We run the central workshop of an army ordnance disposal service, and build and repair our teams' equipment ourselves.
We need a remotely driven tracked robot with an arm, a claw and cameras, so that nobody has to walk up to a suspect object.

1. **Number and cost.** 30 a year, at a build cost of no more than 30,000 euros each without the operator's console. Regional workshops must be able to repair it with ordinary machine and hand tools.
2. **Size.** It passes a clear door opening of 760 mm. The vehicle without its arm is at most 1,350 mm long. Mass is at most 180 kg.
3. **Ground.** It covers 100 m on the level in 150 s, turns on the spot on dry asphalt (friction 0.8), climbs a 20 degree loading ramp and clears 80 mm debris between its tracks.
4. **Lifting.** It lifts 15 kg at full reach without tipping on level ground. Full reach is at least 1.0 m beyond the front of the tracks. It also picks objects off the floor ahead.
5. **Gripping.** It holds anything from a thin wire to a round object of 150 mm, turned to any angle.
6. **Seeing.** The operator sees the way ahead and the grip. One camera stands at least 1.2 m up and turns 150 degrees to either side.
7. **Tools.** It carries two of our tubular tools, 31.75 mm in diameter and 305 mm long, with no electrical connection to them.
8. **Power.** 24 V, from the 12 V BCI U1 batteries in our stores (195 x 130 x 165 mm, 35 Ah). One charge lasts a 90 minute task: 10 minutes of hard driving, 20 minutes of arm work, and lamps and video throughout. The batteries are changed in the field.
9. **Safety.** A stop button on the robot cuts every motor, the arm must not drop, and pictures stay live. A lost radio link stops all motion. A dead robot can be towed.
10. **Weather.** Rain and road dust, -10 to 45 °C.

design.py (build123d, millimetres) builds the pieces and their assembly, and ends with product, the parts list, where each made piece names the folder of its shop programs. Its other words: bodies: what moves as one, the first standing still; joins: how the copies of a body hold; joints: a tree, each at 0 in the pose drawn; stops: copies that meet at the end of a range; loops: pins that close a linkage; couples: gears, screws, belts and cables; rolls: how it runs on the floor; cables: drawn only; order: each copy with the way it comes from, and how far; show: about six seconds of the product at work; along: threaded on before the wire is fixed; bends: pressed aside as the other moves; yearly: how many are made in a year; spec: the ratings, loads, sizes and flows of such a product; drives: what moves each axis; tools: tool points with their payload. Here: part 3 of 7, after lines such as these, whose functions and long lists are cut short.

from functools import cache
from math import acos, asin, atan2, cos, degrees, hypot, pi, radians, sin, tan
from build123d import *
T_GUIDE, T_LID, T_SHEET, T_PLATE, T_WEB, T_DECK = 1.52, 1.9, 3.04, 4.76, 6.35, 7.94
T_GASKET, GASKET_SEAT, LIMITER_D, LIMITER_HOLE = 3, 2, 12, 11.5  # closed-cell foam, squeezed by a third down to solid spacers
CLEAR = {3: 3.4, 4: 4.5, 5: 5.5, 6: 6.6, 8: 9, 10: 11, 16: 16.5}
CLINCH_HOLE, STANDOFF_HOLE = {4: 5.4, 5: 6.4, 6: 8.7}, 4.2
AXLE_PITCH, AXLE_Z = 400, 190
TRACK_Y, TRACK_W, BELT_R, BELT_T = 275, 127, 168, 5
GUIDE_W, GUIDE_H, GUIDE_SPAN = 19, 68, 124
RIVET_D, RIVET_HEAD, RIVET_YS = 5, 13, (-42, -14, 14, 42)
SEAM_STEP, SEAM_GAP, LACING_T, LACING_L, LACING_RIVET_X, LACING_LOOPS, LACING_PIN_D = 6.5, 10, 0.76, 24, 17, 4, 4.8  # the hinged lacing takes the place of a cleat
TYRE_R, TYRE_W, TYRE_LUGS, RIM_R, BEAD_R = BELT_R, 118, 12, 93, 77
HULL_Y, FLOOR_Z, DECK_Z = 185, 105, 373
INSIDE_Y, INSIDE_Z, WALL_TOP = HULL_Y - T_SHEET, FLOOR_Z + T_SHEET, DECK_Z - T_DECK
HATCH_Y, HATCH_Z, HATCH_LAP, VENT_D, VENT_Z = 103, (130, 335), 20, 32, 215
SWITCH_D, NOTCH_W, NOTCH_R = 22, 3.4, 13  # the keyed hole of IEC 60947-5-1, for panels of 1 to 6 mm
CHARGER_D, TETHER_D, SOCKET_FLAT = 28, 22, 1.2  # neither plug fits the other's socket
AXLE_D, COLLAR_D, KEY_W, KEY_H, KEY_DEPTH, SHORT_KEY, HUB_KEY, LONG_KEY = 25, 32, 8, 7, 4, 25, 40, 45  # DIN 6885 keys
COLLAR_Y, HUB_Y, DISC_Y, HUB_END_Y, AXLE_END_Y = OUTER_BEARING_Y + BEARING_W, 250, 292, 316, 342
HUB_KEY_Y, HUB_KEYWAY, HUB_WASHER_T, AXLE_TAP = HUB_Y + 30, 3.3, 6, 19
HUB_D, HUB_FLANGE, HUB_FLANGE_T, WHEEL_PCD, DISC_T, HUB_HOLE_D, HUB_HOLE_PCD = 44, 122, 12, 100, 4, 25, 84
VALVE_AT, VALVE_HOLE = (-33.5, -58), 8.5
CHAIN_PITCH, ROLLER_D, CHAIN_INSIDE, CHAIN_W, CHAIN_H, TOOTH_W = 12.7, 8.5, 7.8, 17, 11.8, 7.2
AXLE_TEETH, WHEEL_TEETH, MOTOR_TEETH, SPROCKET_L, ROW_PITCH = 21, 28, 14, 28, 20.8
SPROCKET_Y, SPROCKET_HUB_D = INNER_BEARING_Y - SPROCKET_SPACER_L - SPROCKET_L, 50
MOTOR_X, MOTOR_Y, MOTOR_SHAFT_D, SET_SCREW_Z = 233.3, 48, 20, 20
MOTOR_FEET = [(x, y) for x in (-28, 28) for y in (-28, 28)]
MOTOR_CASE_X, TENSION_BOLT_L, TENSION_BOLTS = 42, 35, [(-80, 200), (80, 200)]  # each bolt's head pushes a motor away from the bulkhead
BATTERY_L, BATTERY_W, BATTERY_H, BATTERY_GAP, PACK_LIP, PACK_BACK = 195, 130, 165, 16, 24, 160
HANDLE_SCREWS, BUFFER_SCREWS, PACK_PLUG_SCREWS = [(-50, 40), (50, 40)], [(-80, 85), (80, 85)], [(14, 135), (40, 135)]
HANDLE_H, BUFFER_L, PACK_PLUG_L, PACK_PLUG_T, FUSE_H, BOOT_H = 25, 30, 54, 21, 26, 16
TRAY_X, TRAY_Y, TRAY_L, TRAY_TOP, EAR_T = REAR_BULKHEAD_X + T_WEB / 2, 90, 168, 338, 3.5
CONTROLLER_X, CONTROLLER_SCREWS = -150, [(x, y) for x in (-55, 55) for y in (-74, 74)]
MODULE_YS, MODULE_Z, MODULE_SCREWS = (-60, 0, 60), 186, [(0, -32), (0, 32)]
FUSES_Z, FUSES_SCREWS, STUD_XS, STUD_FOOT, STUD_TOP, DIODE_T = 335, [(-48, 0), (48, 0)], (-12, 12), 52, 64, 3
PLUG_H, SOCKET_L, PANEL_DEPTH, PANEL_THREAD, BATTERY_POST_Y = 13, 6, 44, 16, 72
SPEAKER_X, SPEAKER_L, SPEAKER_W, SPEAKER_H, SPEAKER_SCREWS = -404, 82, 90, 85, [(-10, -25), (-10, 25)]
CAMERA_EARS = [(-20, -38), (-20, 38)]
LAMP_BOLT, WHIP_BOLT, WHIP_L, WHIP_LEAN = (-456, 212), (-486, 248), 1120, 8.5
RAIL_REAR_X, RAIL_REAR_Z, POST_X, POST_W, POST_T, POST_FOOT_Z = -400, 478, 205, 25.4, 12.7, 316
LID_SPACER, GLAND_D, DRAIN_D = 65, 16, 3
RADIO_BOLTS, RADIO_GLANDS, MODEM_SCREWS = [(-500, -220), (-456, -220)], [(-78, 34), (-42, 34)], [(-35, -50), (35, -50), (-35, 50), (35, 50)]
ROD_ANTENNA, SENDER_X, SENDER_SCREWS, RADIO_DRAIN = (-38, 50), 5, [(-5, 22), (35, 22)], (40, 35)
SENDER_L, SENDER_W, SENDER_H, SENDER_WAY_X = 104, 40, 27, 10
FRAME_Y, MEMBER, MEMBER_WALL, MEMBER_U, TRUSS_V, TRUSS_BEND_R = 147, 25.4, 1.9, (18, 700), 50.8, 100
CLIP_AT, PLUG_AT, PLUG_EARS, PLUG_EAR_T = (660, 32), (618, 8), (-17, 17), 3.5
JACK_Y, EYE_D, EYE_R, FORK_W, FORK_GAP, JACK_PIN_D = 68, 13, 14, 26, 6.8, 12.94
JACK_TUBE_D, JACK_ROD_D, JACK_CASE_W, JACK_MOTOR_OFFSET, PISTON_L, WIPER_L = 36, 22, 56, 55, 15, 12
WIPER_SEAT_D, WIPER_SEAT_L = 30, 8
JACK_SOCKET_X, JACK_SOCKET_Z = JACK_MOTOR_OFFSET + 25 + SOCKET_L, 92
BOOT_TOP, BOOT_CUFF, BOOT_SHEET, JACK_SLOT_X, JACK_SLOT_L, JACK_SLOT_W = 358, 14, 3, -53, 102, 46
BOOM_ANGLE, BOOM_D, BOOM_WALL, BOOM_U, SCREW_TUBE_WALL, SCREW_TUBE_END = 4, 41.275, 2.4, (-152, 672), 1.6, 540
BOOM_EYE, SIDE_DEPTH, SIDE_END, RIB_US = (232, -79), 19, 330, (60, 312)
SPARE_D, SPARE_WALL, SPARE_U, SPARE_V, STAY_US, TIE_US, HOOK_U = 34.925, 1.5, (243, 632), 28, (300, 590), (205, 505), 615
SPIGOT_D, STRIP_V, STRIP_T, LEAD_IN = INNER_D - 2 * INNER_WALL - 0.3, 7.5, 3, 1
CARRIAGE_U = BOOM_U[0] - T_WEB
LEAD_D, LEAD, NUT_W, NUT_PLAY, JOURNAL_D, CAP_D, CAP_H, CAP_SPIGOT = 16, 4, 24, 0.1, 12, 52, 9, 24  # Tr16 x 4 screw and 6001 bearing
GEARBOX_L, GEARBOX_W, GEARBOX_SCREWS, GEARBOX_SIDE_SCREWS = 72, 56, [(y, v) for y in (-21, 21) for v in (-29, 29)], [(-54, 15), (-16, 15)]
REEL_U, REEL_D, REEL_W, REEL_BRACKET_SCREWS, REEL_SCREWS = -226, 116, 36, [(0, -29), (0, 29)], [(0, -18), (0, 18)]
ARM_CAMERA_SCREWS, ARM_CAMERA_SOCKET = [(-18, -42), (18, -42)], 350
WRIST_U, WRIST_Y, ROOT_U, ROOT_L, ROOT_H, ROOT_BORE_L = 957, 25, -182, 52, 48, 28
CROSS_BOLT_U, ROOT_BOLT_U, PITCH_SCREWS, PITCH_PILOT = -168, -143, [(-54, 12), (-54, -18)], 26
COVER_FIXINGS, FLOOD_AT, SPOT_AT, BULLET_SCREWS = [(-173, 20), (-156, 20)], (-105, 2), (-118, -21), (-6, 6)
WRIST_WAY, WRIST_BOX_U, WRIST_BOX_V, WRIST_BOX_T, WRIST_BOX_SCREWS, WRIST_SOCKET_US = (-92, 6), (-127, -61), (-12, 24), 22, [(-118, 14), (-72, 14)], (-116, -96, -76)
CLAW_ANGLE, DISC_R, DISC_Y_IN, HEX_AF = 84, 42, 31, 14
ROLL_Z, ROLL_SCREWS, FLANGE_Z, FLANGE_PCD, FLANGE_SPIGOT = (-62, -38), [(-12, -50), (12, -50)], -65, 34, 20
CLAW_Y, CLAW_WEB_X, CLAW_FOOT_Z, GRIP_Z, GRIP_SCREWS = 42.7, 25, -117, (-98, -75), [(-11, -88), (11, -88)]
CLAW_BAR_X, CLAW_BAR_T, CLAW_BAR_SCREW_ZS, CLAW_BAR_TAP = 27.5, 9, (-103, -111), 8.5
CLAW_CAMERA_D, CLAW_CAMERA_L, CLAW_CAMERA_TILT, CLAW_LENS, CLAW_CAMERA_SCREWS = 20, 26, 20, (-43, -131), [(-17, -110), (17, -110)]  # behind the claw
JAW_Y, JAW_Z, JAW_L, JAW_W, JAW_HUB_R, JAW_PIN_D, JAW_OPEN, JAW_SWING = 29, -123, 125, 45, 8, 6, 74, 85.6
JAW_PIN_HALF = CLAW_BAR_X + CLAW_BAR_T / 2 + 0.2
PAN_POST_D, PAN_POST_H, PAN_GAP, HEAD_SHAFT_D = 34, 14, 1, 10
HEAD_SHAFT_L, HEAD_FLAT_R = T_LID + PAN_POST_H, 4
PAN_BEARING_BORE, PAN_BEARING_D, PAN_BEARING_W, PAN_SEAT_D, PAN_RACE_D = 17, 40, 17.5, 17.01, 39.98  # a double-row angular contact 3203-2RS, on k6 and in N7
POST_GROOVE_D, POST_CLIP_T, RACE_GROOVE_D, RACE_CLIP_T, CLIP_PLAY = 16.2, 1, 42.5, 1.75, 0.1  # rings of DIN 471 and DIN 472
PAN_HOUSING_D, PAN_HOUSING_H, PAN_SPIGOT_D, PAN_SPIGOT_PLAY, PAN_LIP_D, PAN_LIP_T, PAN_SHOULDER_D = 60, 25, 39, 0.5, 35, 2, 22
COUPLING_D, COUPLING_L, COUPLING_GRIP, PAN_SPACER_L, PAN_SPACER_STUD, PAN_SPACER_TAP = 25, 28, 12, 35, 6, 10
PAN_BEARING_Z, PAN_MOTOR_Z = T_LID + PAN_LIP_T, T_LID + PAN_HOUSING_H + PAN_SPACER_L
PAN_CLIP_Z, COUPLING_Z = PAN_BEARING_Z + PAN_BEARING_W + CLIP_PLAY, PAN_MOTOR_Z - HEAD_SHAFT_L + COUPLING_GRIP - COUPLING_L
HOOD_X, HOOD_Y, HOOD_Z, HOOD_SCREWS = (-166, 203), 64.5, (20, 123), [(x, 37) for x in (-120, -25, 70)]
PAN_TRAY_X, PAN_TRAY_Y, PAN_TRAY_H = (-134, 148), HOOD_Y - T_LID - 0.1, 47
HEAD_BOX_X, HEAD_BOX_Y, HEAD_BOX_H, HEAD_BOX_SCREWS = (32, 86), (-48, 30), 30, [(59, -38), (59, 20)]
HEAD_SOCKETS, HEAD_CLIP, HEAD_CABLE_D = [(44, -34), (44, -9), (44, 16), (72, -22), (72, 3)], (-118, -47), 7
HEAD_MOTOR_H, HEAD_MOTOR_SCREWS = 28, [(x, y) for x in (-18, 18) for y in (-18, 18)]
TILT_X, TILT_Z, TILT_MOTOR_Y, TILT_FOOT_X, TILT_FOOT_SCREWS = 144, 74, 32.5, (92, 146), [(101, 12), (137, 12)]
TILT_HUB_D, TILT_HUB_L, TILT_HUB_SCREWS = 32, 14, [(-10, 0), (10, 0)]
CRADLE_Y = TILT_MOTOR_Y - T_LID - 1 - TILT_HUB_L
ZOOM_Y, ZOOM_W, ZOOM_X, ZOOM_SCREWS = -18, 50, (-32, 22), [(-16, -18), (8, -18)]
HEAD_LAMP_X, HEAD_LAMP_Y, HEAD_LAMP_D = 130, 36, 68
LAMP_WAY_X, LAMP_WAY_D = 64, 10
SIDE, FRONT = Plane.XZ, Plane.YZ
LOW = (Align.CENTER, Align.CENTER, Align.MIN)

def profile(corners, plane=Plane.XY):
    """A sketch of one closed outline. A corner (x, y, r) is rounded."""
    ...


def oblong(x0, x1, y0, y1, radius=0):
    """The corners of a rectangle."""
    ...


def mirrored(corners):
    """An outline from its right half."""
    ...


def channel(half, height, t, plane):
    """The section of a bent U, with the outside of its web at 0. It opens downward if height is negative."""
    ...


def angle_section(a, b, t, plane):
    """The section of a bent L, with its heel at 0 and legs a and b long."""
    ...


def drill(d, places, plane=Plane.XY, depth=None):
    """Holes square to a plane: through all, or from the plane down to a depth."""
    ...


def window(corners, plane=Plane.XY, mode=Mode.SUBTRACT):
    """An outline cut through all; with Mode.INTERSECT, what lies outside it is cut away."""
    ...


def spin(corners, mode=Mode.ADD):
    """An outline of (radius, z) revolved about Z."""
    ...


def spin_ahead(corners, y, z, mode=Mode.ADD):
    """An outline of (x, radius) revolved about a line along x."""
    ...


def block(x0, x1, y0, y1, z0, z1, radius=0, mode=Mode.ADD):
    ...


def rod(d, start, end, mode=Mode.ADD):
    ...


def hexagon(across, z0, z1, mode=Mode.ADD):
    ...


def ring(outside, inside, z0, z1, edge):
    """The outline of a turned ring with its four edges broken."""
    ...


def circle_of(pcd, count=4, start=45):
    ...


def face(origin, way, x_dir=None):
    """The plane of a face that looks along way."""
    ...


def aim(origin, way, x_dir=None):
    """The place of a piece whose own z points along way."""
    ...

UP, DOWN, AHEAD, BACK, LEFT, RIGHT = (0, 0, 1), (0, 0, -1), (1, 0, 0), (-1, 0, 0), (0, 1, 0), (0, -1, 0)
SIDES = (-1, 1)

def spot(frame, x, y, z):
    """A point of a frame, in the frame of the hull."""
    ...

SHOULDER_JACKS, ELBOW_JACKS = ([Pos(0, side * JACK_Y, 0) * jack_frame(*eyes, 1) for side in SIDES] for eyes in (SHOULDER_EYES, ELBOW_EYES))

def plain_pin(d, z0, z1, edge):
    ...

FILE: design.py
@cache
def make_pan_post():
    """Inside the head it carries the pan bearing, and ends in a stub for the coupling"""
    collar, shoulder, seat, stub = PAN_POST_D / 2, PAN_SHOULDER_D / 2, PAN_SEAT_D / 2, (HEAD_SHAFT_D - 0.03) / 2
    foot, clip, hub = (PAN_POST_H + PAN_GAP + z for z in (PAN_BEARING_Z, PAN_CLIP_Z, COUPLING_Z))
    land, top = hub - 1, hub + COUPLING_GRIP
    with BuildPart() as post:
        spin([(0, -24), (6.5, -24), (8, -22.5), (8, -3), (6.5, -3), (6.5, 0), (collar - 0.5, 0), (collar, 0.5), (collar, PAN_POST_H - 0.5), (collar - 0.5, PAN_POST_H), (shoulder, PAN_POST_H),
              (shoulder, foot), (seat, foot), (seat, land - 2), (seat - 0.8, land), (stub, land), (stub, top - 0.5), (stub - 0.5, top), (0, top)])
        spin(oblong(POST_GROOVE_D / 2, seat + 1, clip, clip + POST_CLIP_T + CLIP_PLAY), Mode.SUBTRACT)
        block(-HEAD_SHAFT_D, -HEAD_FLAT_R, -HEAD_SHAFT_D, HEAD_SHAFT_D, hub, top, mode=Mode.SUBTRACT)
    return post.part


@cache
def make_pan_housing():
    """It stands on the tray, with its spigot in the tray's hole, and holds the pan bearing between a lip and a circlip."""
    body, spigot, race, lip = PAN_HOUSING_D / 2, PAN_SPIGOT_D / 2, PAN_RACE_D / 2, PAN_LIP_D / 2
    low, top, clip = 0.1 - T_LID, PAN_HOUSING_H, PAN_CLIP_Z - T_LID
    with BuildPart() as housing:
        spin([(lip + 0.3, low), (spigot - 0.5, low), (spigot, low + 0.5), (spigot, 0), (body - 0.5, 0), (body, 0.5), (body, top - 0.5), (body - 0.5, top),
              (race + 0.8, top), (race, top - 0.8), (race, PAN_LIP_T), (lip, PAN_LIP_T), (lip, low + 0.3)])
        spin(oblong(race - 1, RACE_GROOVE_D / 2, clip, clip + RACE_CLIP_T + CLIP_PLAY), Mode.SUBTRACT)
        drill(CLEAR[4], HEAD_MOTOR_SCREWS)
    return housing.part


@cache
def make_pan_tray():
    rear, front = PAN_TRAY_X
    with BuildPart() as tray:
        extrude(channel(PAN_TRAY_Y, PAN_TRAY_H, T_LID, FRONT.offset(rear)), front - rear)
        window([(front + 1, 20), (front + 1, PAN_TRAY_H + 1), (front - 40, PAN_TRAY_H + 1)], SIDE)
        drill(PAN_SPIGOT_D + PAN_SPIGOT_PLAY, [(0, 0)])
        drill(CLEAR[4], HEAD_MOTOR_SCREWS)
        drill(CLINCH_HOLE[4], HOOD_SCREWS, SIDE)
        drill(CLEAR[4], TILT_FOOT_SCREWS + HEAD_BOX_SCREWS + [HEAD_CLIP])
    return tray.part


@cache
def make_tilt_bracket():
    (rear, front), half, top = TILT_FOOT_X, 27, TILT_Z + 26
    with BuildPart() as bracket:
        extrude(angle_section(-30, top - T_LID, T_LID, face((rear, TILT_MOTOR_Y, T_LID), AHEAD)), TILT_X + half - rear)
        window([(rear, 0), (front, 0), (front, 16, 3), (TILT_X + half, TILT_Z - half, 3), (TILT_X + half, top, 3), (TILT_X - half, top, 3), (rear, 16, 3)], SIDE, Mode.INTERSECT)
        drill(HEAD_SHAFT_D + 6, [(TILT_X, TILT_Z)], SIDE)
        drill(CLEAR[4], [(TILT_X + x, TILT_Z + z) for x, z in HEAD_MOTOR_SCREWS], SIDE)
        drill(CLINCH_HOLE[4], TILT_FOOT_SCREWS)
    return bracket.part


@cache
def make_tilt_hub():
    with BuildPart() as hub:
        spin(ring(TILT_HUB_D, HEAD_SHAFT_D, -TILT_HUB_L, 0, 0.5))
        drill(4, TILT_HUB_SCREWS)
        drill(5, [(0, 0)], face((0, TILT_HUB_D / 2, -TILT_HUB_L / 2), LEFT), TILT_HUB_D / 2)
    return hub.part


@cache
def make_camera_cradle():
    """The origin lies on the tilt axis."""
    floor = -ZOOM_W / 2 - T_LID
    with BuildPart() as cradle:
        extrude(angle_section(ZOOM_Y - 16 - CRADLE_Y, 14 - floor, T_LID, face((-3, CRADLE_Y, floor), AHEAD)), 22, both=True)
        drill(CLEAR[4], TILT_HUB_SCREWS, SIDE)
        drill(CLEAR[6], ZOOM_SCREWS)
    return cradle.part


@cache
def make_camera_hood():
    (rear, front), (low, top) = HOOD_X, HOOD_Z
    with BuildPart() as hood:
        extrude(channel(HOOD_Y, low - top, T_LID, face((rear, 0, top), AHEAD)), front - rear)
        window([(rear, top + 1), (rear, low + 42, 2), (rear + 36, low, 2), (front - 62, low, 2), (front, low + 52, 2), (front, top + 1)], SIDE, Mode.INTERSECT)
        drill(CLEAR[4], HOOD_SCREWS, SIDE)
        drill(CLEAR[6], [(HEAD_LAMP_X, side * HEAD_LAMP_Y) for side in SIDES])
        drill(LAMP_WAY_D, [(LAMP_WAY_X, side * HEAD_LAMP_Y) for side in SIDES])
    return hood.part


# Standard parts


def screw_shank(d, length):
    edge = min(0.6, 0.12 * d)
    return [(0, -length), (d / 2 - edge, -length), (d / 2, edge - length), (d / 2, 0)]


@cache
def make_cap_screw(d, length):
    head, key = {3: (5.5, 2.5), 4: (7, 3), 5: (8.5, 4), 6: (10, 5), 8: (13, 6), 10: (16, 8)}[d]
    with BuildPart() as screw:
        spin(screw_shank(d, length) + [(head / 2, 0), (head / 2, 0.9 * d), (head / 2 - 0.1 * d, d), (0, d)])
        hexagon(key, 0.45 * d, d, Mode.SUBTRACT)
    return screw.part


@cache
def make_button_screw(d, length):
    head, key, height = {3: 5.7, 4: 7.6, 5: 9.5, 6: 10.5, 8: 14}[d], {3: 2, 4: 2.5, 5: 3, 6: 4, 8: 5}[d], 0.55 * d
    with BuildPart() as screw:
        spin(screw_shank(d, length) + [(head / 2, 0), (head / 2, 0.15 * height), (0.42 * head, 0.55 * height), (0.62 * key, height), (0, height)])
        hexagon(key, 0.4 * height, height, Mode.SUBTRACT)
    return screw.part


ACROSS = {4: 7, 5: 8, 6: 10, 8: 13, 10: 16, 16: 24}
HEX_HEAD = {6: 4, 8: 5.3, 10: 6.4}


@cache
def make_hex_bolt(d, length):
    with BuildPart() as bolt:
        spin(screw_shank(d, length) + [(0, 0)])
        hexagon(ACROSS[d], 0, HEX_HEAD[d])
    return bolt.part


@cache
def make_set_screw(d, length):
    with BuildPart() as screw:
        spin(screw_shank(d, length) + [(0, 0)])
        hexagon(d / 2, -3, 0, Mode.SUBTRACT)
    return screw.part


@cache
def make_lock_nut(d):
    body, height = {4: (3.2, 4.8), 5: (4.7, 6.2), 6: (5.2, 7), 8: (6.8, 9.2), 16: (14.8, 19.6)}[d]
    with BuildPart() as nut:
        hexagon(ACROSS[d], 0, body)
        spin([(0, body), (0.47 * ACROSS[d], body), (0.4 * ACROSS[d], height), (0, height)])
        Hole(d / 2)
    return nut.part


@cache
def make_thin_nut(d, across, height):
    with BuildPart() as nut:
        hexagon(across, 0, height)
        Hole(d / 2)
    return nut.part


@cache
def make_clinch_nut(d):
    body, height = {4: (7.9, 2), 5: (8.7, 2), 6: (11, 4)}[d]
    with BuildPart() as nut:
        spin([(d / 2, -0.9), (CLINCH_HOLE[d] / 2, -0.9), (CLINCH_HOLE[d] / 2, 0), (body / 2, 0), (body / 2, height), (d / 2, height)])
    return nut.part


@cache
def make_ring(inside, outside, height):
    """Washers, bearing rings and seals."""
    with BuildPart() as washer:
        spin(oblong(inside / 2, outside / 2, 0, height))
    return washer.part


@cache
def make_grooved_pin(d, length, grooved):
    """The grooves raise ridges along its middle, which grip a plain hole; they are drawn as a swelling"""
    with BuildPart() as pin:
        plain_pin(d - 0.04, 0, length, 0.5)
        plain_pin(d + 0.08, (length - grooved) / 2, (length + grooved) / 2, 0.1)
    return pin.part


@cache
def make_jaw_pin():
    shank, groove = (JAW_PIN_D - 0.04) / 2, -2 * JAW_PIN_HALF
    with BuildPart() as pin:
        spin([(0, 2), (4.5, 2), (5, 1.5), (5, 0), (shank, 0), (shank, groove - 2), (shank - 0.6, groove - 2.6), (0, groove - 2.6)])
        spin(oblong(2, shank + 1, groove - 0.75, groove), Mode.SUBTRACT)
    return pin.part


@cache
def make_rivet():
    """As set: the wide head lies on the rubber, the upset one on the guide."""
    grip = T_GUIDE + BELT_T
    with BuildPart() as rivet:
        with BuildSketch(SIDE):
            with BuildLine():
                Polyline((RIVET_HEAD / 2, 0), (RIVET_D / 2, 0), (RIVET_D / 2, -grip), (4, -grip))
                TangentArc((0, -grip - 2), (4, -grip), tangent=(1, 0))
                Line((0, -grip - 2), (0, 2.2))
                TangentArc((0, 2.2), (RIVET_HEAD / 2, 0), tangent=(1, 0))
            make_face()
        revolve(axis=Axis.Z)
    return rivet.part


@cache
def make_e_clip(groove, outside, t):
    with BuildPart() as clip:
        spin(oblong(groove / 2, outside / 2, 0, t))
        block(-outside, 0, -0.43 * groove, 0.43 * groove, 0, t, mode=Mode.SUBTRACT)
    return clip.part


@cache
def make_circlip(inside, outside, t, gap):
    with BuildPart() as clip:
        spin(oblong(inside / 2, outside / 2, 0, t))
        block(0, outside, -gap / 2, gap / 2, 0, t, mode=Mode.SUBTRACT)
    return clip.part


@cache
def make_key(length):
    with BuildPart() as key:
        with BuildSketch():
            SlotOverall(length - 0.2, KEY_W)
        extrude(amount=KEY_H)
    return key.part


@cache
def make_square_key(length):
    with BuildPart() as key:
        Box(length - 0.2, KEY_W, KEY_H, align=LOW)
    return key.part


@cache
def make_dowel(d, length):
    with BuildPart() as dowel:
        plain_pin(d + 0.02, 0, length, d / 8)
    return dowel.part


@cache
def make_lacing():
    """One half of the hinge: two plates on the end of the belt, joined by loops that pass between those of the other half."""
    inside, outside, step = BELT_T / 2, BELT_T / 2 + LACING_T, GUIDE_SPAN / (2 * LACING_LOOPS)
    with BuildPart() as leaf:
        with BuildSketch(SIDE):
            SlotCenterPoint((LACING_L, 0), (0, 0), 2 * outside)
            SlotCenterPoint((LACING_L, 0), (0, 0), 2 * inside, mode=Mode.SUBTRACT)
        extrude(amount=GUIDE_SPAN / 2, both=True)
        window(oblong(-outside - 1, LACING_L, -GUIDE_SPAN, GUIDE_SPAN), mode=Mode.INTERSECT)
        for k in range(LACING_LOOPS):
            window(oblong(-outside - 1, SEAM_GAP / 2, 2 * k * step - GUIDE_SPAN / 2 - 0.5, (2 * k + 1) * step - GUIDE_SPAN / 2 + 0.5))
        drill(RIVET_D + 0.2, [(LACING_RIVET_X, y) for y in RIVET_YS])
    return leaf.part


@cache
def make_lacing_pin():
    """As set, with a washer crimped on each end."""
    shank, half = LACING_PIN_D / 2, GUIDE_SPAN / 2
    with BuildPart() as pin:
        spin([(0, -half - 1.5), (3.25, -half - 1.5), (3.25, -half), (shank, -half), (shank, half), (3.25, half), (3.25, half + 1.5), (0, half + 1.5)])
    return pin.part


@cache
def make_lid_spacer():
    with BuildPart() as spacer:
        hexagon(8, 0, LID_SPACER)
        drill(5, [(0, 0)], Plane.XY.offset(LID_SPACER), 14)
        drill(5, [(0, 0)], face((0, 0, 0), DOWN), 14)
    return spacer.part


@cache
def make_pan_spacer():
    """Its stud goes into the motor, whose face lies on z = 0."""
    with BuildPart() as spacer:
        spin(screw_shank(4, PAN_SPACER_STUD) + [(0, 0)])
        hexagon(ACROSS[4], 0, PAN_SPACER_L)
        drill(4, [(0, 0)], Plane.XY.offset(PAN_SPACER_L), PAN_SPACER_TAP)
    return spacer.part


@cache
def make_stud(d, length):
    with BuildPart() as threaded_rod:
        spin(screw_shank(d, length) + [(0, 0)])
    return threaded_rod.part


@cache
def make_gland():
    with BuildPart() as gland:
        hexagon(20, 0, 5)
        spin([(0, -10), (GLAND_D / 2, -10), (GLAND_D / 2, 5), (9.5, 5), (9.5, 21, 4), (0, 21)])
        Hole(5.4)
    return gland.part


@cache
def make_vent():
    with BuildPart() as vent:
        hexagon(36, 0, 5)
        spin([(0, -10), (VENT_D / 2, -10), (VENT_D / 2, 5), (17.5, 5), (17.5, 14, 3), (0, 14)])
    return vent.part


@cache
def make_grommet(d, sheet):
    edge, lip = d / 2, sheet / 2
    with BuildPart() as grommet:
        spin([(edge - 2.5, -lip - 2), (edge + 1, -lip - 2), (edge + 1, -lip), (edge, -lip), (edge, lip), (edge + 1, lip), (edge + 1, lip + 2), (edge - 2.5, lip + 2)])
    return grommet.part


@cache
def make_tube_plug(d, wall):
    with BuildPart() as plug:
        spin([(0, -12), (d / 2 - wall - 0.5, -12), (d / 2 - wall + 0.3, -10), (d / 2 - wall + 0.3, 0), (d / 2, 0), (d / 2, 3, 2), (0, 3)])
    return plug.part


@cache
def make_post_plug():
    grip = MEMBER_WALL - 0.3
    with BuildPart() as plug:
        block(-POST_W / 2, POST_W / 2, -POST_T / 2, POST_T / 2, 0, 2, 3)
        block(grip - POST_W / 2, POST_W / 2 - grip, grip - POST_T / 2, POST_T / 2 - grip, -10, 0, 1.2)
    return plug.part


def clip_reach(d, bolt):
    return d / 2 + 1.25 * bolt + 1


@cache
def make_cable_clip(d, bolt):
    """A P clip; its loop runs along x."""
    half, reach, loop = bolt, clip_reach(d, bolt), d + bolt / 2
    with BuildPart() as clip:
        block(-half, half, -half, reach, 0, bolt / 5)
        rod(loop, (-half, reach, loop / 2), (half, reach, loop / 2))
        rod(d, (-half, reach, loop / 2), (half, reach, loop / 2), Mode.SUBTRACT)
        Hole(bolt / 2 + 0.2)
    return clip.part


# Bought units of the running gear


@cache
def make_rim():
    """z = 0 is the middle of the tyre."""
    disc, lip = DISC_Y - TRACK_Y, [(BEAD_R - 2, 52, 4), (86, 54, 3), (RIM_R - 3, 60), (RIM_R, 60), (RIM_R, 57), (88, 51), (BEAD_R, 49)]
    with BuildPart() as rim:
        spin([(HUB_D / 2 + 0.2, disc), (HUB_D / 2 + 0.2, disc + DISC_T), (BEAD_R - 2, disc + DISC_T, 2), *lip, *[(r, -z, *rest) for r, z, *rest in reversed(lip)], (BEAD_R - 2, disc, 2)])
        drill(CLEAR[10], circle_of(WHEEL_PCD, start=0))
        drill(VALVE_HOLE, [VALVE_AT])
    return rim.part


@cache
def make_tyre():
    wall = [(BEAD_R, 49), (88, 51), (RIM_R, 57), (125, TYRE_W / 2, 60), (TYRE_R - 9, 52, 18)]
    room = [(BEAD_R, 42), (95, 49), (125, 52), (TYRE_R - 16, 46, 12)]
    both = lambda half: half + [(r, -z, *rest) for r, z, *rest in reversed(half)]
    with BuildPart() as lug:
        spin([(TYRE_R - 30, -6), (TYRE_R - 30, 55.5), (TYRE_R, 53, 9), (TYRE_R, -6)])
        window([(-38, -6), (-20, -6), (24, 60), (6, 60)], FRONT, Mode.INTERSECT)
        block(-200, 0, -200, 200, -70, 70, mode=Mode.SUBTRACT)
    with BuildPart() as tyre:
        spin(both(wall))
        with PolarLocations(0, TYRE_LUGS):
            add(lug.part)
        with PolarLocations(0, TYRE_LUGS, 180 / TYRE_LUGS):
            add(lug.part.mirror(Plane.XY))
        spin(both(room), Mode.SUBTRACT)
    return tyre.part


@cache
def make_valve():
    """The tube's bent stem comes in through the well of the rim and out through its disc."""
    bend, way = Vector(0, 0, -DISC_T - 7), Vector(VALVE_AT).normalized()
    with BuildPart() as valve:
        spin([(0, bend.Z - 5), (5.7, bend.Z - 5, 2), (5.7, -DISC_T), (VALVE_HOLE / 2, -DISC_T), (VALVE_HOLE / 2, 0), (7, 0), (7, 4), (4.5, 10), (4.5, 24), (5.5, 24), (5.5, 34, 2), (0, 34)])
        rod(6, bend, bend + way * (BEAD_R - 2.1 - hypot(*VALVE_AT)))
    return valve.part


def pitch_radius(teeth):
    return teeth * CHAIN_PITCH / (2 * pi)


def tooth_ring(teeth, z, first_gap):
    """One row of teeth from z upward, with a gap at the angle first_gap."""
    with BuildSketch(Plane.XY.offset(z)) as sketch:
        Circle(pitch_radius(teeth) + 3.6)
        with PolarLocations(pitch_radius(teeth), teeth, first_gap):
            Circle(ROLLER_D / 2 + 0.15, mode=Mode.SUBTRACT)
            Polygon((-2.2, -3.8), (5, -6.8), (5, 6.8), (-2.2, 3.8), align=None, mode=Mode.SUBTRACT)
    extrude(sketch.sketch, TOOTH_W)


def keyed_hub(d, length, bore, key_w, key_top):
    Cylinder(d / 2, length, align=LOW)
    Hole(bore / 2)
    window(oblong(-key_w / 2, key_w / 2, 0, key_top))


@cache
def make_axle_sprocket():
    with BuildPart() as sprocket:
        tooth_ring(AXLE_TEETH, SPROCKET_L - TOOTH_W, 0)
        keyed_hub(SPROCKET_HUB_D, SPROCKET_L, AXLE_D, KEY_W, AXLE_D / 2 + HUB_KEYWAY)
    return sprocket.part


@cache
def make_double_sprocket():
    """The plate wheel is welded on the free end of its hub, so that the motor's torque passes no key on its way to the chains."""
    with BuildPart() as sprocket:
        tooth_ring(AXLE_TEETH, ROW_PITCH, 0)
        tooth_ring(AXLE_TEETH, 2 * ROW_PITCH, 180)
        keyed_hub(SPROCKET_HUB_D, ROW_PITCH + SPROCKET_L, AXLE_D, KEY_W, AXLE_D / 2 + HUB_KEYWAY)
    return sprocket.part


@cache
def make_wheel_sprocket():
    with BuildPart() as sprocket:
        tooth_ring(WHEEL_TEETH, 0, 180)
        Hole(SPROCKET_HUB_D / 2)
    return sprocket.part


@cache
def make_motor_sprocket():
    with BuildPart() as sprocket:
        tooth_ring(MOTOR_TEETH, 0, 0)
        keyed_hub(40, SPROCKET_L, MOTOR_SHAFT_D, 6, MOTOR_SHAFT_D / 2 + 2.8)
        drill(6, [(0, 0)], face((20, 0, SET_SCREW_Z), AHEAD), 20)
    return sprocket.part


@cache
def make_chain(teeth, other_teeth, span, links):
    """Round a sprocket at the origin and another at x = span. The plates of each side are drawn as one band"""
    def outline(more):
        a, b = pitch_radius(teeth) + more, pitch_radius(other_teeth) + more
        lean = (a - b) / span
        rise = (1 - lean**2) ** 0.5
        with BuildLine() as line:
            CenterArc((0, 0), a, 180, 90 + degrees(asin(lean)))
            Line((a * lean, -a * rise), (span + b * lean, -b * rise))
            ThreePointArc((span + b * lean, -b * rise), (span + b, 0), (span + b * lean, b * rise))
            Line((span + b * lean, b * rise), (a * lean, a * rise))
            CenterArc((0, 0), a, 90 - degrees(asin(lean)), 90 + degrees(asin(lean)))
        return Wire(line.edges())

    path, band = outline(0), Face(outline(CHAIN_H / 2), [outline(-CHAIN_H / 2)])
    start = path.param_at_point((-pitch_radius(teeth), 0, 0))
    rollers = [path.position_at((start + k / links) % 1) for k in range(links)]
    with BuildPart() as chain:
        for side in SIDES:
            extrude(band.moved(Pos(0, 0, side * CHAIN_INSIDE / 2)), (CHAIN_W - CHAIN_INSIDE) / 2, dir=(0, 0, side))
        with Locations(*rollers):
            Cylinder(ROLLER_D / 2, CHAIN_INSIDE)
    return chain.part


MOTOR_FOOT_Z = INSIDE_Z + T_PLATE - AXLE_Z


@cache
def make_track_motor():
    """The origin lies on the output's axis; motor, brake and encoder point forward."""
    with BuildPart() as case:
        extrude(profile(mirrored([(MOTOR_CASE_X, MOTOR_FOOT_Z), (MOTOR_CASE_X, 44, 25)]), SIDE), 41, both=True)
        for d, x0, x1 in ((90, MOTOR_CASE_X, 165), (76, 165, 195), (44, 195, 205)):
            rod(d, (x0, 0, -30), (x1, 0, -30))
        block(100, 150, -20, 20, 0, 24, 4)
        block(178, 183, -6, 6, 0, 45, 1)  # the hand release of the brake
        rod(60.6, (0, -10.2, 0), (0, 10.2, 0), Mode.SUBTRACT)
        drill(MOTOR_SHAFT_D + 0.1, [(0, 0)], SIDE)
        drill(8, MOTOR_FEET, face((0, 0, MOTOR_FOOT_Z), DOWN), 20)
    return case.part


@cache
def make_track_motor_shaft():
    end = SPROCKET_Y - ROW_PITCH + SPROCKET_L - MOTOR_Y
    with BuildPart() as shaft:
        rod(MOTOR_SHAFT_D - 0.02, (0, 0, -38), (0, 0, end))
        Cylinder(30, 20)
        block(-3, 3, 6, MOTOR_SHAFT_D / 2 + 2.5, end - 1 - SHORT_KEY, end - 1)
    return shaft.part


# Bought electrics


def socket(point, way):
    """A keyed M12 socket on a sealed unit."""
    rod(12, Vector(point) - Vector(way), Vector(point) + Vector(way) * SOCKET_L)


@cache
def make_battery():
    with BuildPart() as battery:
        block(-BATTERY_W / 2, BATTERY_W / 2, -BATTERY_L / 2, BATTERY_L / 2, 0, BATTERY_H, 6)
        for side in SIDES:
            rod(16, (0, side * BATTERY_POST_Y, BATTERY_H), (0, side * BATTERY_POST_Y, BATTERY_H + 10))
    return battery.part


@cache
def make_terminal_fuse():
    """The origin lies at the foot of the post."""
    with BuildPart() as fuse:
        block(-46, 13, -12, 12, 0, FUSE_H, 3)
        rod(16, (0, 0, 0), (0, 0, 10), Mode.SUBTRACT)
    return fuse.part


@cache
def make_terminal_boot():
    with BuildPart() as boot:
        spin([(7.8, 0), (11, 0), (11, BOOT_H, 4), (0, BOOT_H), (0, 10), (7.8, 10)])
    return boot.part


@cache
def make_pack_handle():
    (left, height), (right, _) = HANDLE_SCREWS
    with BuildPart() as handle:
        with BuildLine(SIDE) as path:
            FilletPolyline((left, 0), (left, HANDLE_H - 4), (right, HANDLE_H - 4), (right, 0), radius=10)
        with BuildSketch():
            with Locations((left, 0)):
                Circle(4)
        sweep(path=path.line)
        drill(4, [(left, 0), (right, 0)], face((0, 0, 0), DOWN), 8)
    return handle.part


@cache
def make_buffer():
    with BuildPart() as buffer:
        spin([(0, 0), (10, 0), (10, BUFFER_L, 2), (0, BUFFER_L)])
        drill(4, [(0, 0)], face((0, 0, 0), DOWN), 8)
    return buffer.part


@cache
def make_pack_plug():
    """Both halves, mated at x = 0; the one with the screws belongs to the pack."""
    with BuildPart() as plug:
        for side in SIDES:
            block(*sorted((side * 0.5, side * PACK_PLUG_L)), -23, 23, 0, PACK_PLUG_T, 3)
        block(-1, 1, -18, 18, 3, PACK_PLUG_T - 3)
        drill(4, [(-y, 0) for y, z in PACK_PLUG_SCREWS], face((0, 0, 0), DOWN), 8)
    return plug.part


def eared_base(length, width, holes):
    block(-length / 2, length / 2, -width / 2, width / 2, 0, EAR_T, 4)
    drill(CLEAR[4], holes)


@cache
def make_track_controller():
    with BuildPart() as controller:
        eared_base(140, 162, CONTROLLER_SCREWS)
        block(-70, 70, -67, 67, EAR_T, 24, 4)
        block(44, 66, -62, 62, 24, 34)
    return controller.part


@cache
def make_contactor():
    with BuildPart() as contactor:
        eared_base(50, 76, MODULE_SCREWS)
        Cylinder(24, STUD_FOOT, align=LOW)
        for x in STUD_XS:
            rod(8, (x, 0, STUD_FOOT), (x, 0, STUD_TOP))
    return contactor.part


@cache
def make_bypass_diode():
    """Its two tabs lie on the contactor's studs."""
    with BuildPart() as diode:
        for x in STUD_XS:
            block(x - 8, x + 8, -8, 12, 0, DIODE_T, 2)
        block(-20, 20, 10, 24, 0, 12, 2)
        drill(CLEAR[8], [(x, 0) for x in STUD_XS])
    return diode.part


@cache
def make_safety_relay():
    with BuildPart() as relay:
        eared_base(50, 76, MODULE_SCREWS)
        block(-24, 24, -26, 26, EAR_T, 28, 3)
    return relay.part


@cache
def make_fuse_block():
    with BuildPart() as fuses:
        eared_base(108, 50, FUSES_SCREWS)
        block(-42, 42, -24, 24, EAR_T, 24, 3)
        for x in range(-30, 31, 12):
            block(x - 2.5, x + 2.5, -10, 10, 24, 32)
    return fuses.part


@cache
def make_converter():
    with BuildPart() as converter:
        eared_base(50, 76, MODULE_SCREWS)
        block(-25, 25, -26, 26, EAR_T, 22)
        for x in range(-20, 21, 10):
            block(x - 1.5, x + 1.5, -26, 26, 22, 30)
    return converter.part


def panel_part(d, head):
    """Its head stands on z = 0."""
    spin([(0, -PANEL_DEPTH), (9.5, -PANEL_DEPTH), (9.5, -PANEL_THREAD), (d / 2, -PANEL_THREAD), (d / 2, 0), *head])


def panel_switch(head):
    """The lug under its head lies in the notch of the panel."""
    panel_part(SWITCH_D, head)
    block(0, NOTCH_R - 0.3, 0.3 - NOTCH_W / 2, NOTCH_W / 2 - 0.3, -1.5, 0)


@cache
def make_stop_button():
    with BuildPart() as button:
        panel_switch([(15, 0), (15, 10), (11, 10), (11, 18), (20, 18), (20, 32, 7), (0, 32)])
    return button.part


@cache
def make_key_switch():
    with BuildPart() as switch:
        panel_switch([(15, 0), (15, 12, 2), (0, 12)])
        extrude(profile(oblong(-11, 11, 10, 36, 5), SIDE), 1.2, both=True)
    return switch.part


@cache
def make_socket(d):
    shell = d / 2
    with BuildPart() as socket:
        panel_part(d, [(shell + 4, 0), (shell + 4, 3), (shell + 1, 3), (shell + 1, 16), (shell - 2, 16), (shell - 2, 5), (0, 5)])
        block(shell - SOCKET_FLAT, d, -d, d, -PANEL_THREAD, 0, mode=Mode.SUBTRACT)
    return socket.part


@cache
def make_modem():
    with BuildPart() as modem:
        block(-45, 45, -60, 60, 0, 34, 5)
        drill(4, MODEM_SCREWS, face((0, 0, 0), DOWN), 8)
    return modem.part


@cache
def make_video_sender():
    with BuildPart() as sender:
        block(-SENDER_L / 2, SENDER_L / 2, -SENDER_W / 2, SENDER_W / 2, 0, SENDER_H, 4)
        socket((-SENDER_L / 2, 0, SENDER_H / 2), BACK)
        drill(4, [(x - SENDER_X, 0) for x, z in SENDER_SCREWS], face((0, 0, 0), DOWN), 8)
    return sender.part


def leaning(lean, height):
    return Pos(0, 0, height) * Rot(0, lean, 0)


@cache
def make_antenna(d, length, lean):
    """A knuckle on an M10 stud, and a rod that leans toward +x."""
    with BuildPart() as antenna:
        rod(10, (0, 0, -10), (0, 0, 0))
        spin([(0, 0), (8, 0), (8, 20, 5), (0, 20)])
        with Locations(leaning(lean, 13)):
            Cone(d / 2, 0.4 * d, length, align=LOW)
    return antenna.part


@cache
def make_whip():
    with BuildPart() as whip:
        rod(8, (0, 0, -16), (0, 0, 0))
        spin([(0, 0), (11, 0), (11, 22, 5), (0, 22)])
        with Locations(leaning(-WHIP_LEAN, 16)):
            Cone(7, 4, 70, align=LOW)
            Cone(2, 1.2, WHIP_L, align=LOW)
        with Locations(leaning(-WHIP_LEAN, 16) * Pos(0, 0, WHIP_L)):
            Sphere(3)
    return whip.part


LAMP_AXIS, LAMP_FACE = (23, 10), 116


@cache
def make_drive_lamp():
    """The origin lies in the hole of its lug."""
    with BuildPart() as lamp:
        spin_ahead([(18, 0), (18, 28, 9), (62, 33, 60), (104, 56, 10), (LAMP_FACE + 4, 56), (LAMP_FACE + 4, 51), (LAMP_FACE, 51), (LAMP_FACE, 0)], *LAMP_AXIS)
        block(-11, 28, -12, 22, 0, 4, 4)
        drill(CLEAR[8], [(0, 0)])
    return lamp.part


@cache
def make_lens(d):
    with BuildPart() as lens:
        spin([(0, 0), (d / 2, 0), (d / 2, 2), (d / 4, 2 + d / 28, d / 2), (0, 2 + d / 28)])
    return lens.part


@cache
def make_speaker():
    with BuildPart() as speaker:
        block(-SPEAKER_L / 2, SPEAKER_L / 2, -SPEAKER_W / 2, SPEAKER_W / 2, 0, SPEAKER_H, 4)
        for z in range(18, SPEAKER_H - 10, 10):
            block(SPEAKER_L / 2 - 2, SPEAKER_L / 2, -30, 30, z - 2, z + 2, mode=Mode.SUBTRACT)
        for x, z in ((0, 30), (10, 65)):
            socket((x, -SPEAKER_W / 2, z), RIGHT)
        drill(5, SPEAKER_SCREWS, face((0, 0, 0), DOWN), 10)
        drill(4, CAMERA_EARS, Plane.XY.offset(SPEAKER_H), 8)
    return speaker.part


def lens_ring(x, z, d, length):
    spin_ahead([(x, 0), (x, d / 2), (x + length, d / 2), (x + length, d / 2 - 4), (x + length - 4, d / 2 - 4), (x + length - 4, 0)], 0, z)


@cache
def make_drive_camera():
    with BuildPart() as camera:
        block(-30, -10, -43, 43, 0, EAR_T, 4)
        drill(CLEAR[4], CAMERA_EARS)
        block(-36, 30, -32, 32, 0, 68, 4)
        lens_ring(30, 34, 40, 8)
        socket((10, -32, 30), RIGHT)
    return camera.part


@cache
def make_arm_camera():
    with BuildPart() as camera:
        extrude(profile(oblong(-31, 31, -96, -26, 5), FRONT), 79)
        socket((ARM_CAMERA_SOCKET - RIB_US[1] - T_WEB / 2, -31, -62), RIGHT)
        drill(6, ARM_CAMERA_SCREWS, face((0, 0, 0), BACK, RIGHT), 12)
    return camera.part


@cache
def make_arm_camera_lens():
    """A bright bezel, with a ring of LEDs round the lens."""
    with BuildPart() as lens:
        spin([(0, 0), (29, 0), (29, 16, 2), (25, 16), (25, 12), (11, 12), (11, 16), (9, 16), (9, 14), (0, 15)])
        with Locations((0, 0, 12)), PolarLocations(18, 8):
            Sphere(4.5)
    return lens.part

@cache
def make_bullet(d, behind, ahead, height):
    """A slim lamp on a foot with two tapped holes."""
    with BuildPart() as bullet:
        spin_ahead([(-behind, 0), (-behind, d / 2, d / 4), (ahead, d / 2), (ahead, d / 2 - 2), (ahead - 2, d / 2 - 2), (ahead - 2, 0)], 0, height)
        block(-11, 11, -5, 5, 0, height - d / 4)
        drill(4, [(x, 0) for x in BULLET_SCREWS], face((0, 0, 0), DOWN), 6)
    return bullet.part


CLAW_EYE = aim((CLAW_LENS[0], 0, CLAW_LENS[1]), (sin(radians(CLAW_CAMERA_TILT)), 0, -cos(radians(CLAW_CAMERA_TILT))), LEFT)
CLAW_BACK_X = -CLAW_BAR_X - CLAW_BAR_T / 2


@cache
def make_claw_camera():
    """It rolls with the claw, and looks in between the jaws from the side, as far as their tips."""
    z = CLAW_CAMERA_SCREWS[0][1]
    with BuildPart() as camera:
        extrude(profile(oblong(-22, 22, z - 7, z + 7, 4), FRONT.offset(CLAW_BACK_X)), -EAR_T)
        block(CLAW_LENS[0] - 5, CLAW_BACK_X, -7, 7, z - 7, z + 4)
        rod(CLAW_CAMERA_D, spot(CLAW_EYE, 0, 0, -CLAW_CAMERA_L), CLAW_EYE.position)
        drill(CLAW_CAMERA_D - 3, [(0, 0)], Plane(CLAW_EYE), 1)
        drill(CLEAR[4], CLAW_CAMERA_SCREWS, FRONT)
    return camera.part


@cache
def make_zoom_camera():
    """The origin lies on the tilt axis."""
    half = ZOOM_W / 2
    with BuildPart() as camera:
        extrude(profile(oblong(-half, half, -half, half, 4), FRONT.offset(ZOOM_X[0])), ZOOM_X[1] - ZOOM_X[0])
        lens_ring(ZOOM_X[1], 0, ZOOM_W + 2, 10)
        rod(7, (0, -half, 0), (0, -half - 3, 0))  # its lead is potted in, and ends in a plug
        drill(6, [(x, y - ZOOM_Y) for x, y in ZOOM_SCREWS], face((0, 0, -half), DOWN), 10)
    return camera.part


HEAD_LAMP_Z, HEAD_LAMP_FACE = HEAD_LAMP_D / 2 + 0.5, 54


@cache
def make_head_lamp():
    with BuildPart() as lamp:
        extrude(profile(oblong(-31, 31, 0, HEAD_LAMP_D - 2, 8), FRONT.offset(-42)), 42 + HEAD_LAMP_FACE - 6)
        rod(HEAD_LAMP_D - 4, (HEAD_LAMP_FACE - 6, 0, HEAD_LAMP_Z), (HEAD_LAMP_FACE, 0, HEAD_LAMP_Z))
        socket((-42, 0, 22), BACK)
        drill(6, [(0, 0)], face((0, 0, 0), DOWN), 10)
    return lamp.part


@cache
def make_lamp_bezel():
    with BuildPart() as bezel:
        spin([(25, 0), (HEAD_LAMP_D / 2, 0), (HEAD_LAMP_D / 2, 13, 5), (27, 13), (25, 9)])
    return bezel.part


@cache
def make_elbow_plug():
    with BuildPart() as plug:
        block(-22, 22, -6, 6, 0, PLUG_EAR_T, 3)
        drill(CLEAR[3], [(u, 0) for u in PLUG_EARS])
        block(-12, 12, -22, 14, 0, 20, 3)
    return plug.part


@cache
def make_wrist_box():
    """It lies on the left wrist plate; the wrist's cable enters its back."""
    y = WRIST_Y + T_PLATE
    with BuildPart() as box:
        extrude(profile(oblong(*WRIST_BOX_U, *WRIST_BOX_V, 4), SIDE.offset(-y)), WRIST_BOX_T, dir=LEFT)
        for u in WRIST_SOCKET_US:
            socket((u, y + WRIST_BOX_T, WRIST_WAY[1]), LEFT)
        drill(4, WRIST_BOX_SCREWS, SIDE.offset(-y), 8)
    return box.part


@cache
def make_angled_plug():
    with BuildPart() as plug:
        rod(GLAND_D, (0, 0, -10), (0, 0, 0))
        hexagon(18, 0, 3)
        spin([(0, 3), (7, 3), (7, 18, 4), (0, 18)])
        spin_ahead([(0, 0), (0, 6), (16, 6), (22, 3.5), (22, 0)], 0, 11)
    return plug.part


HEAD_CABLE_Y, HEAD_CABLE_Z = HEAD_CLIP[1] + clip_reach(HEAD_CABLE_D, 4), T_LID + HEAD_CABLE_D / 2 + 1


@cache
def make_head_box():
    with BuildPart() as box:
        block(*HEAD_BOX_X, *HEAD_BOX_Y, 0, HEAD_BOX_H, 4)
        for x, y in HEAD_SOCKETS:
            socket((x, y, HEAD_BOX_H), UP)
        socket((HEAD_BOX_X[0], HEAD_CABLE_Y, HEAD_BOX_H / 2), BACK)
        for x, y in HEAD_BOX_SCREWS:
            drill(4, [(0, 0)], face((x, y, 0), DOWN), 8)
    return box.part


# Bought drives of the arm


def fork(z0, z1, gap0, gap1, eye):
    """The fork of a jack, rounded at the end where its eye lies."""
    low, high = ((EYE_R - 0.1,), ()) if eye - z0 < z1 - eye else ((), (EYE_R - 0.1,))
    extrude(profile([(-EYE_R, z0, *low), (EYE_R, z0, *low), (EYE_R, z1, *high), (-EYE_R, z1, *high)], SIDE), FORK_W / 2, both=True)
    block(-EYE_R, EYE_R, -FORK_GAP / 2, FORK_GAP / 2, gap0, gap1, mode=Mode.SUBTRACT)
    mouth, way = (z0, 1) if low else (z1, -1)
    window(mirrored([(FORK_GAP / 2 + LEAD_IN, mouth), (FORK_GAP / 2, mouth + way * 2 * LEAD_IN)]), FRONT)
    drill(EYE_D, [(0, eye)], SIDE)


@cache
def make_jack_case(closed, stroke, collar):
    """The origin lies in the tail eye; the gear case carries the motor beside the tube."""
    top = collar - WIPER_L - 4
    with BuildPart() as case:
        fork(-EYE_R, 27, -EYE_R, 24, 0)
        with BuildSketch(Plane.XY.offset(27)):
            with Locations((JACK_MOTOR_OFFSET / 2, 0)):
                SlotCenterToCenter(JACK_MOTOR_OFFSET, JACK_CASE_W)
        extrude(amount=42)
        block(-23, 26, -23, 23, 69, 104, 6)
        block(-26, 28, -27, 27, 104, 110, 4)
        rod(JACK_TUBE_D, (0, 0, 110), (0, 0, collar - WIPER_L))
        rod(WIPER_SEAT_D, (0, 0, top), (0, 0, collar - WIPER_L + WIPER_SEAT_L))
        for d, z0, z1 in ((52, 69, 126), (54, 116, 121), (24, 126, 133)):
            rod(d, (JACK_MOTOR_OFFSET, 0, z0), (JACK_MOTOR_OFFSET, 0, z1))
        socket((JACK_SOCKET_X - SOCKET_L, 0, JACK_SOCKET_Z), AHEAD)
        rod(28, (0, 0, top - stroke - PISTON_L), (0, 0, top), Mode.SUBTRACT)
        rod(JACK_ROD_D + 0.1, (0, 0, top), (0, 0, collar), Mode.SUBTRACT)
    return case.part


@cache
def make_jack_wiper():
    """The cap that is pressed on the end of the tube and wipes the rod."""
    with BuildPart() as wiper:
        add(make_ring(JACK_ROD_D + 0.1, JACK_TUBE_D + 1, WIPER_L))
        rod(WIPER_SEAT_D - 0.06, (0, 0, 0), (0, 0, WIPER_SEAT_L), Mode.SUBTRACT)
    return wiper.part


@cache
def make_jack_rod(closed, stroke, collar):
    """The origin lies in the rod eye."""
    tail = collar - WIPER_L - 4 - stroke - PISTON_L - closed
    with BuildPart() as ram:
        fork(-32, EYE_R, -27, EYE_R, 0)
        rod(JACK_ROD_D, (0, 0, tail), (0, 0, -32))
        rod(27.9, (0, 0, tail), (0, 0, tail + PISTON_L))
    return ram.part


@cache
def make_jack_boot():
    """A gaiter that flares from a cuff, stretched over the jack's tube, to a skirt round the slot in the deck."""
    skirt = Plane(SHOULDER_JACKS[0].inverse() * Pos(JACK_SLOT_X, -JACK_Y, DECK_Z + GASKET_SEAT + T_LID))
    cuff, tube = BOOT_TOP - BOOT_CUFF, JACK_TUBE_D / 2

    def funnel(wall, mode):
        with BuildSketch(skirt.offset(BOOT_SHEET)) as foot:
            Ellipse(JACK_SLOT_L / 2 + wall, JACK_SLOT_W / 2 + wall)
        with BuildSketch(face((0, 0, cuff), UP, BACK)) as neck:
            Circle(tube + wall)
        loft([foot.sketch, neck.sketch], ruled=True, mode=mode)

    with BuildPart() as boot:
        funnel(BOOT_SHEET, Mode.ADD)
        funnel(0, Mode.SUBTRACT)
        with BuildSketch(skirt) as rim:
            SlotOverall(JACK_SLOT_L + 20, JACK_SLOT_W + 20)
            Ellipse(JACK_SLOT_L / 2 - 1, JACK_SLOT_W / 2 - 1, mode=Mode.SUBTRACT)
        extrude(rim.sketch, BOOT_SHEET)
        spin(oblong(0.94 * tube, tube + BOOT_SHEET + 1, cuff, BOOT_TOP))
    return boot.part


@cache
def make_boom_motor():
    with BuildPart() as case:
        extrude(profile(oblong(-GEARBOX_W / 2, GEARBOX_W / 2, -37, 37, 5), FRONT), -GEARBOX_L)
        rod(22, (-GEARBOX_L - 8, 0, -10), (-GEARBOX_L, 0, -10))
        rod(14, (-GEARBOX_L - 14, 0, -10), (-GEARBOX_L, 0, -10))
        spin_ahead([(-32, 0), (-32, 14.2), (-9.8, 14.2), (-9.8, 10.05), (0, 10.05), (0, 0)], 0, 0, Mode.SUBTRACT)
        drill(CLEAR[5], GEARBOX_SCREWS, FRONT)
        drill(4, GEARBOX_SIDE_SCREWS, SIDE.offset(GEARBOX_W / 2), 9)
    return case.part


@cache
def make_boom_motor_shaft():
    with BuildPart() as shaft:
        spin_ahead([(-31.8, 5), (-31.8, 14), (-10, 14), (-10, 10), (0, 10), (0, 5)], 0, 0)
        block(-31.8, 0, -4, 4, 4, 6)
    return shaft.part


LEAD_SCREW_L = SCREW_TUBE_END - CAP_SPIGOT - CARRIAGE_U


@cache
def make_lead_screw():
    with BuildPart() as screw:
        spin_ahead([(-24, 0), (-24, 4.98), (0, 4.98), (0, LEAD_D / 2), (LEAD_SCREW_L, LEAD_D / 2), (LEAD_SCREW_L, JOURNAL_D / 2), (LEAD_SCREW_L + 9, JOURNAL_D / 2), (LEAD_SCREW_L + 9, 0)], 0, 0)
        block(-24, 0, -5, 5, 3.97, 6, mode=Mode.SUBTRACT)
    return screw.part


@cache
def make_lead_nut():
    with BuildPart() as nut:
        extrude(profile(oblong(-NUT_W / 2, NUT_W / 2, -NUT_W / 2, NUT_W / 2, 2), FRONT), NUT_W / 2, both=True)
        drill(LEAD_D + 0.1, [(0, 0)], FRONT)
    return nut.part


STRIP_SPAN = (BOOM_U[0], TIE_US[0] - T_WEB / 2)


@cache
def make_slot_strip():
    """As fitted, with its edges pressed against the two tubes. Above and below the tongue, it keeps rain and grit out of their slots."""
    with BuildPart() as strip:
        block(*STRIP_SPAN, -JACK_Y + 10, -10, -STRIP_T / 2, STRIP_T / 2)
        drill(BOOM_D, [(y, -STRIP_V - STRIP_T / 2) for y in (0, -JACK_Y)], FRONT)
    return strip.part


@cache
def make_cable_reel():
    """z = 0 is its foot."""
    with BuildPart() as reel:
        spin([(0, 0), (REEL_D / 2, 0, 3), (REEL_D / 2, REEL_W - 6, 3), (REEL_D / 2 - 11, REEL_W - 6), (REEL_D / 2 - 14, REEL_W, 2), (REEL_D / 2 - 19, REEL_W), (REEL_D / 2 - 22, REEL_W - 4), (10, REEL_W - 4), (10, REEL_W), (0, REEL_W)])
        drill(5, REEL_SCREWS, face((0, 0, 0), DOWN), 10)
    return reel.part


PITCH_SOCKET, ROLL_SOCKET, HEAD_MOTOR_SOCKET = (-108, 0, -41), (-54, 0, -50), (-82, 11, 14)


@cache
def make_pitch_motor():
    with BuildPart() as case:
        rod(70, (0, -WRIST_Y, 0), (0, WRIST_Y, 0))
        block(-64, 0, -WRIST_Y, WRIST_Y, -28, 20)
        rod(40, (-122, 0, -22), (-64, 0, -22))
        socket(PITCH_SOCKET, DOWN)
        rod(PITCH_PILOT, (0, 0.5 - DISC_Y_IN + 1, 0), (0, DISC_Y_IN - 1.5, 0))
        rod(56.4, (0, -10.2, 0), (0, 10.2, 0), Mode.SUBTRACT)
        drill(18.1, [(0, 0)], SIDE)
        for side in SIDES:
            for u, v in PITCH_SCREWS:
                drill(5, [(0, 0)], face((u, side * WRIST_Y, v), (0, side, 0)), 10)
    return case.part


PITCH_SHAFT_END = DISC_Y_IN + T_DECK - 0.3


@cache
def make_pitch_shaft():
    with BuildPart() as shaft:
        hexagon(HEX_AF - 0.05, -PITCH_SHAFT_END, PITCH_SHAFT_END)
        spin([(0, -PITCH_SHAFT_END), (HEX_AF / 2 - LEAD_IN, -PITCH_SHAFT_END), (HEX_AF, HEX_AF / 2 + LEAD_IN - PITCH_SHAFT_END), (HEX_AF, PITCH_SHAFT_END - HEX_AF / 2 - LEAD_IN), (HEX_AF / 2 - LEAD_IN, PITCH_SHAFT_END), (0, PITCH_SHAFT_END)], Mode.INTERSECT)
        Cylinder(9, 2 * DISC_Y_IN)
        Cylinder(28, 20)
        for side in SIDES:
            drill(6, [(0, 0)], face((0, 0, side * PITCH_SHAFT_END), (0, 0, side)), 14)
    return shaft.part


@cache
def make_roll_motor():
    with BuildPart() as case:
        block(ROLL_SOCKET[0], 29, -DISC_Y_IN, DISC_Y_IN, *ROLL_Z, 5)
        socket(ROLL_SOCKET, BACK)
        spin([(0, ROLL_Z[0]), (22.05, ROLL_Z[0]), (22.05, -53.2), (24.2, -53.2), (24.2, -47.8), (8, -47.8), (8, ROLL_Z[1]), (0, ROLL_Z[1])], Mode.SUBTRACT)
        for side in SIDES:
            for x, z in ROLL_SCREWS:
                drill(5, [(0, 0)], face((x, side * DISC_Y_IN, z), (0, side, 0)), 8)
    return case.part


@cache
def make_roll_flange():
    with BuildPart() as flange:
        spin([(8, FLANGE_Z - 2.5), (FLANGE_SPIGOT / 2 - 0.5, FLANGE_Z - 2.5), (FLANGE_SPIGOT / 2, FLANGE_Z - 2), (FLANGE_SPIGOT / 2, FLANGE_Z), (22, FLANGE_Z), (22, -53), (24, -53), (24, -48), (8, -48)])
        drill(4, circle_of(FLANGE_PCD), face((0, 0, FLANGE_Z), DOWN), 9)
    return flange.part


GRIP_FLOOR = GRIP_Z[0] + 5
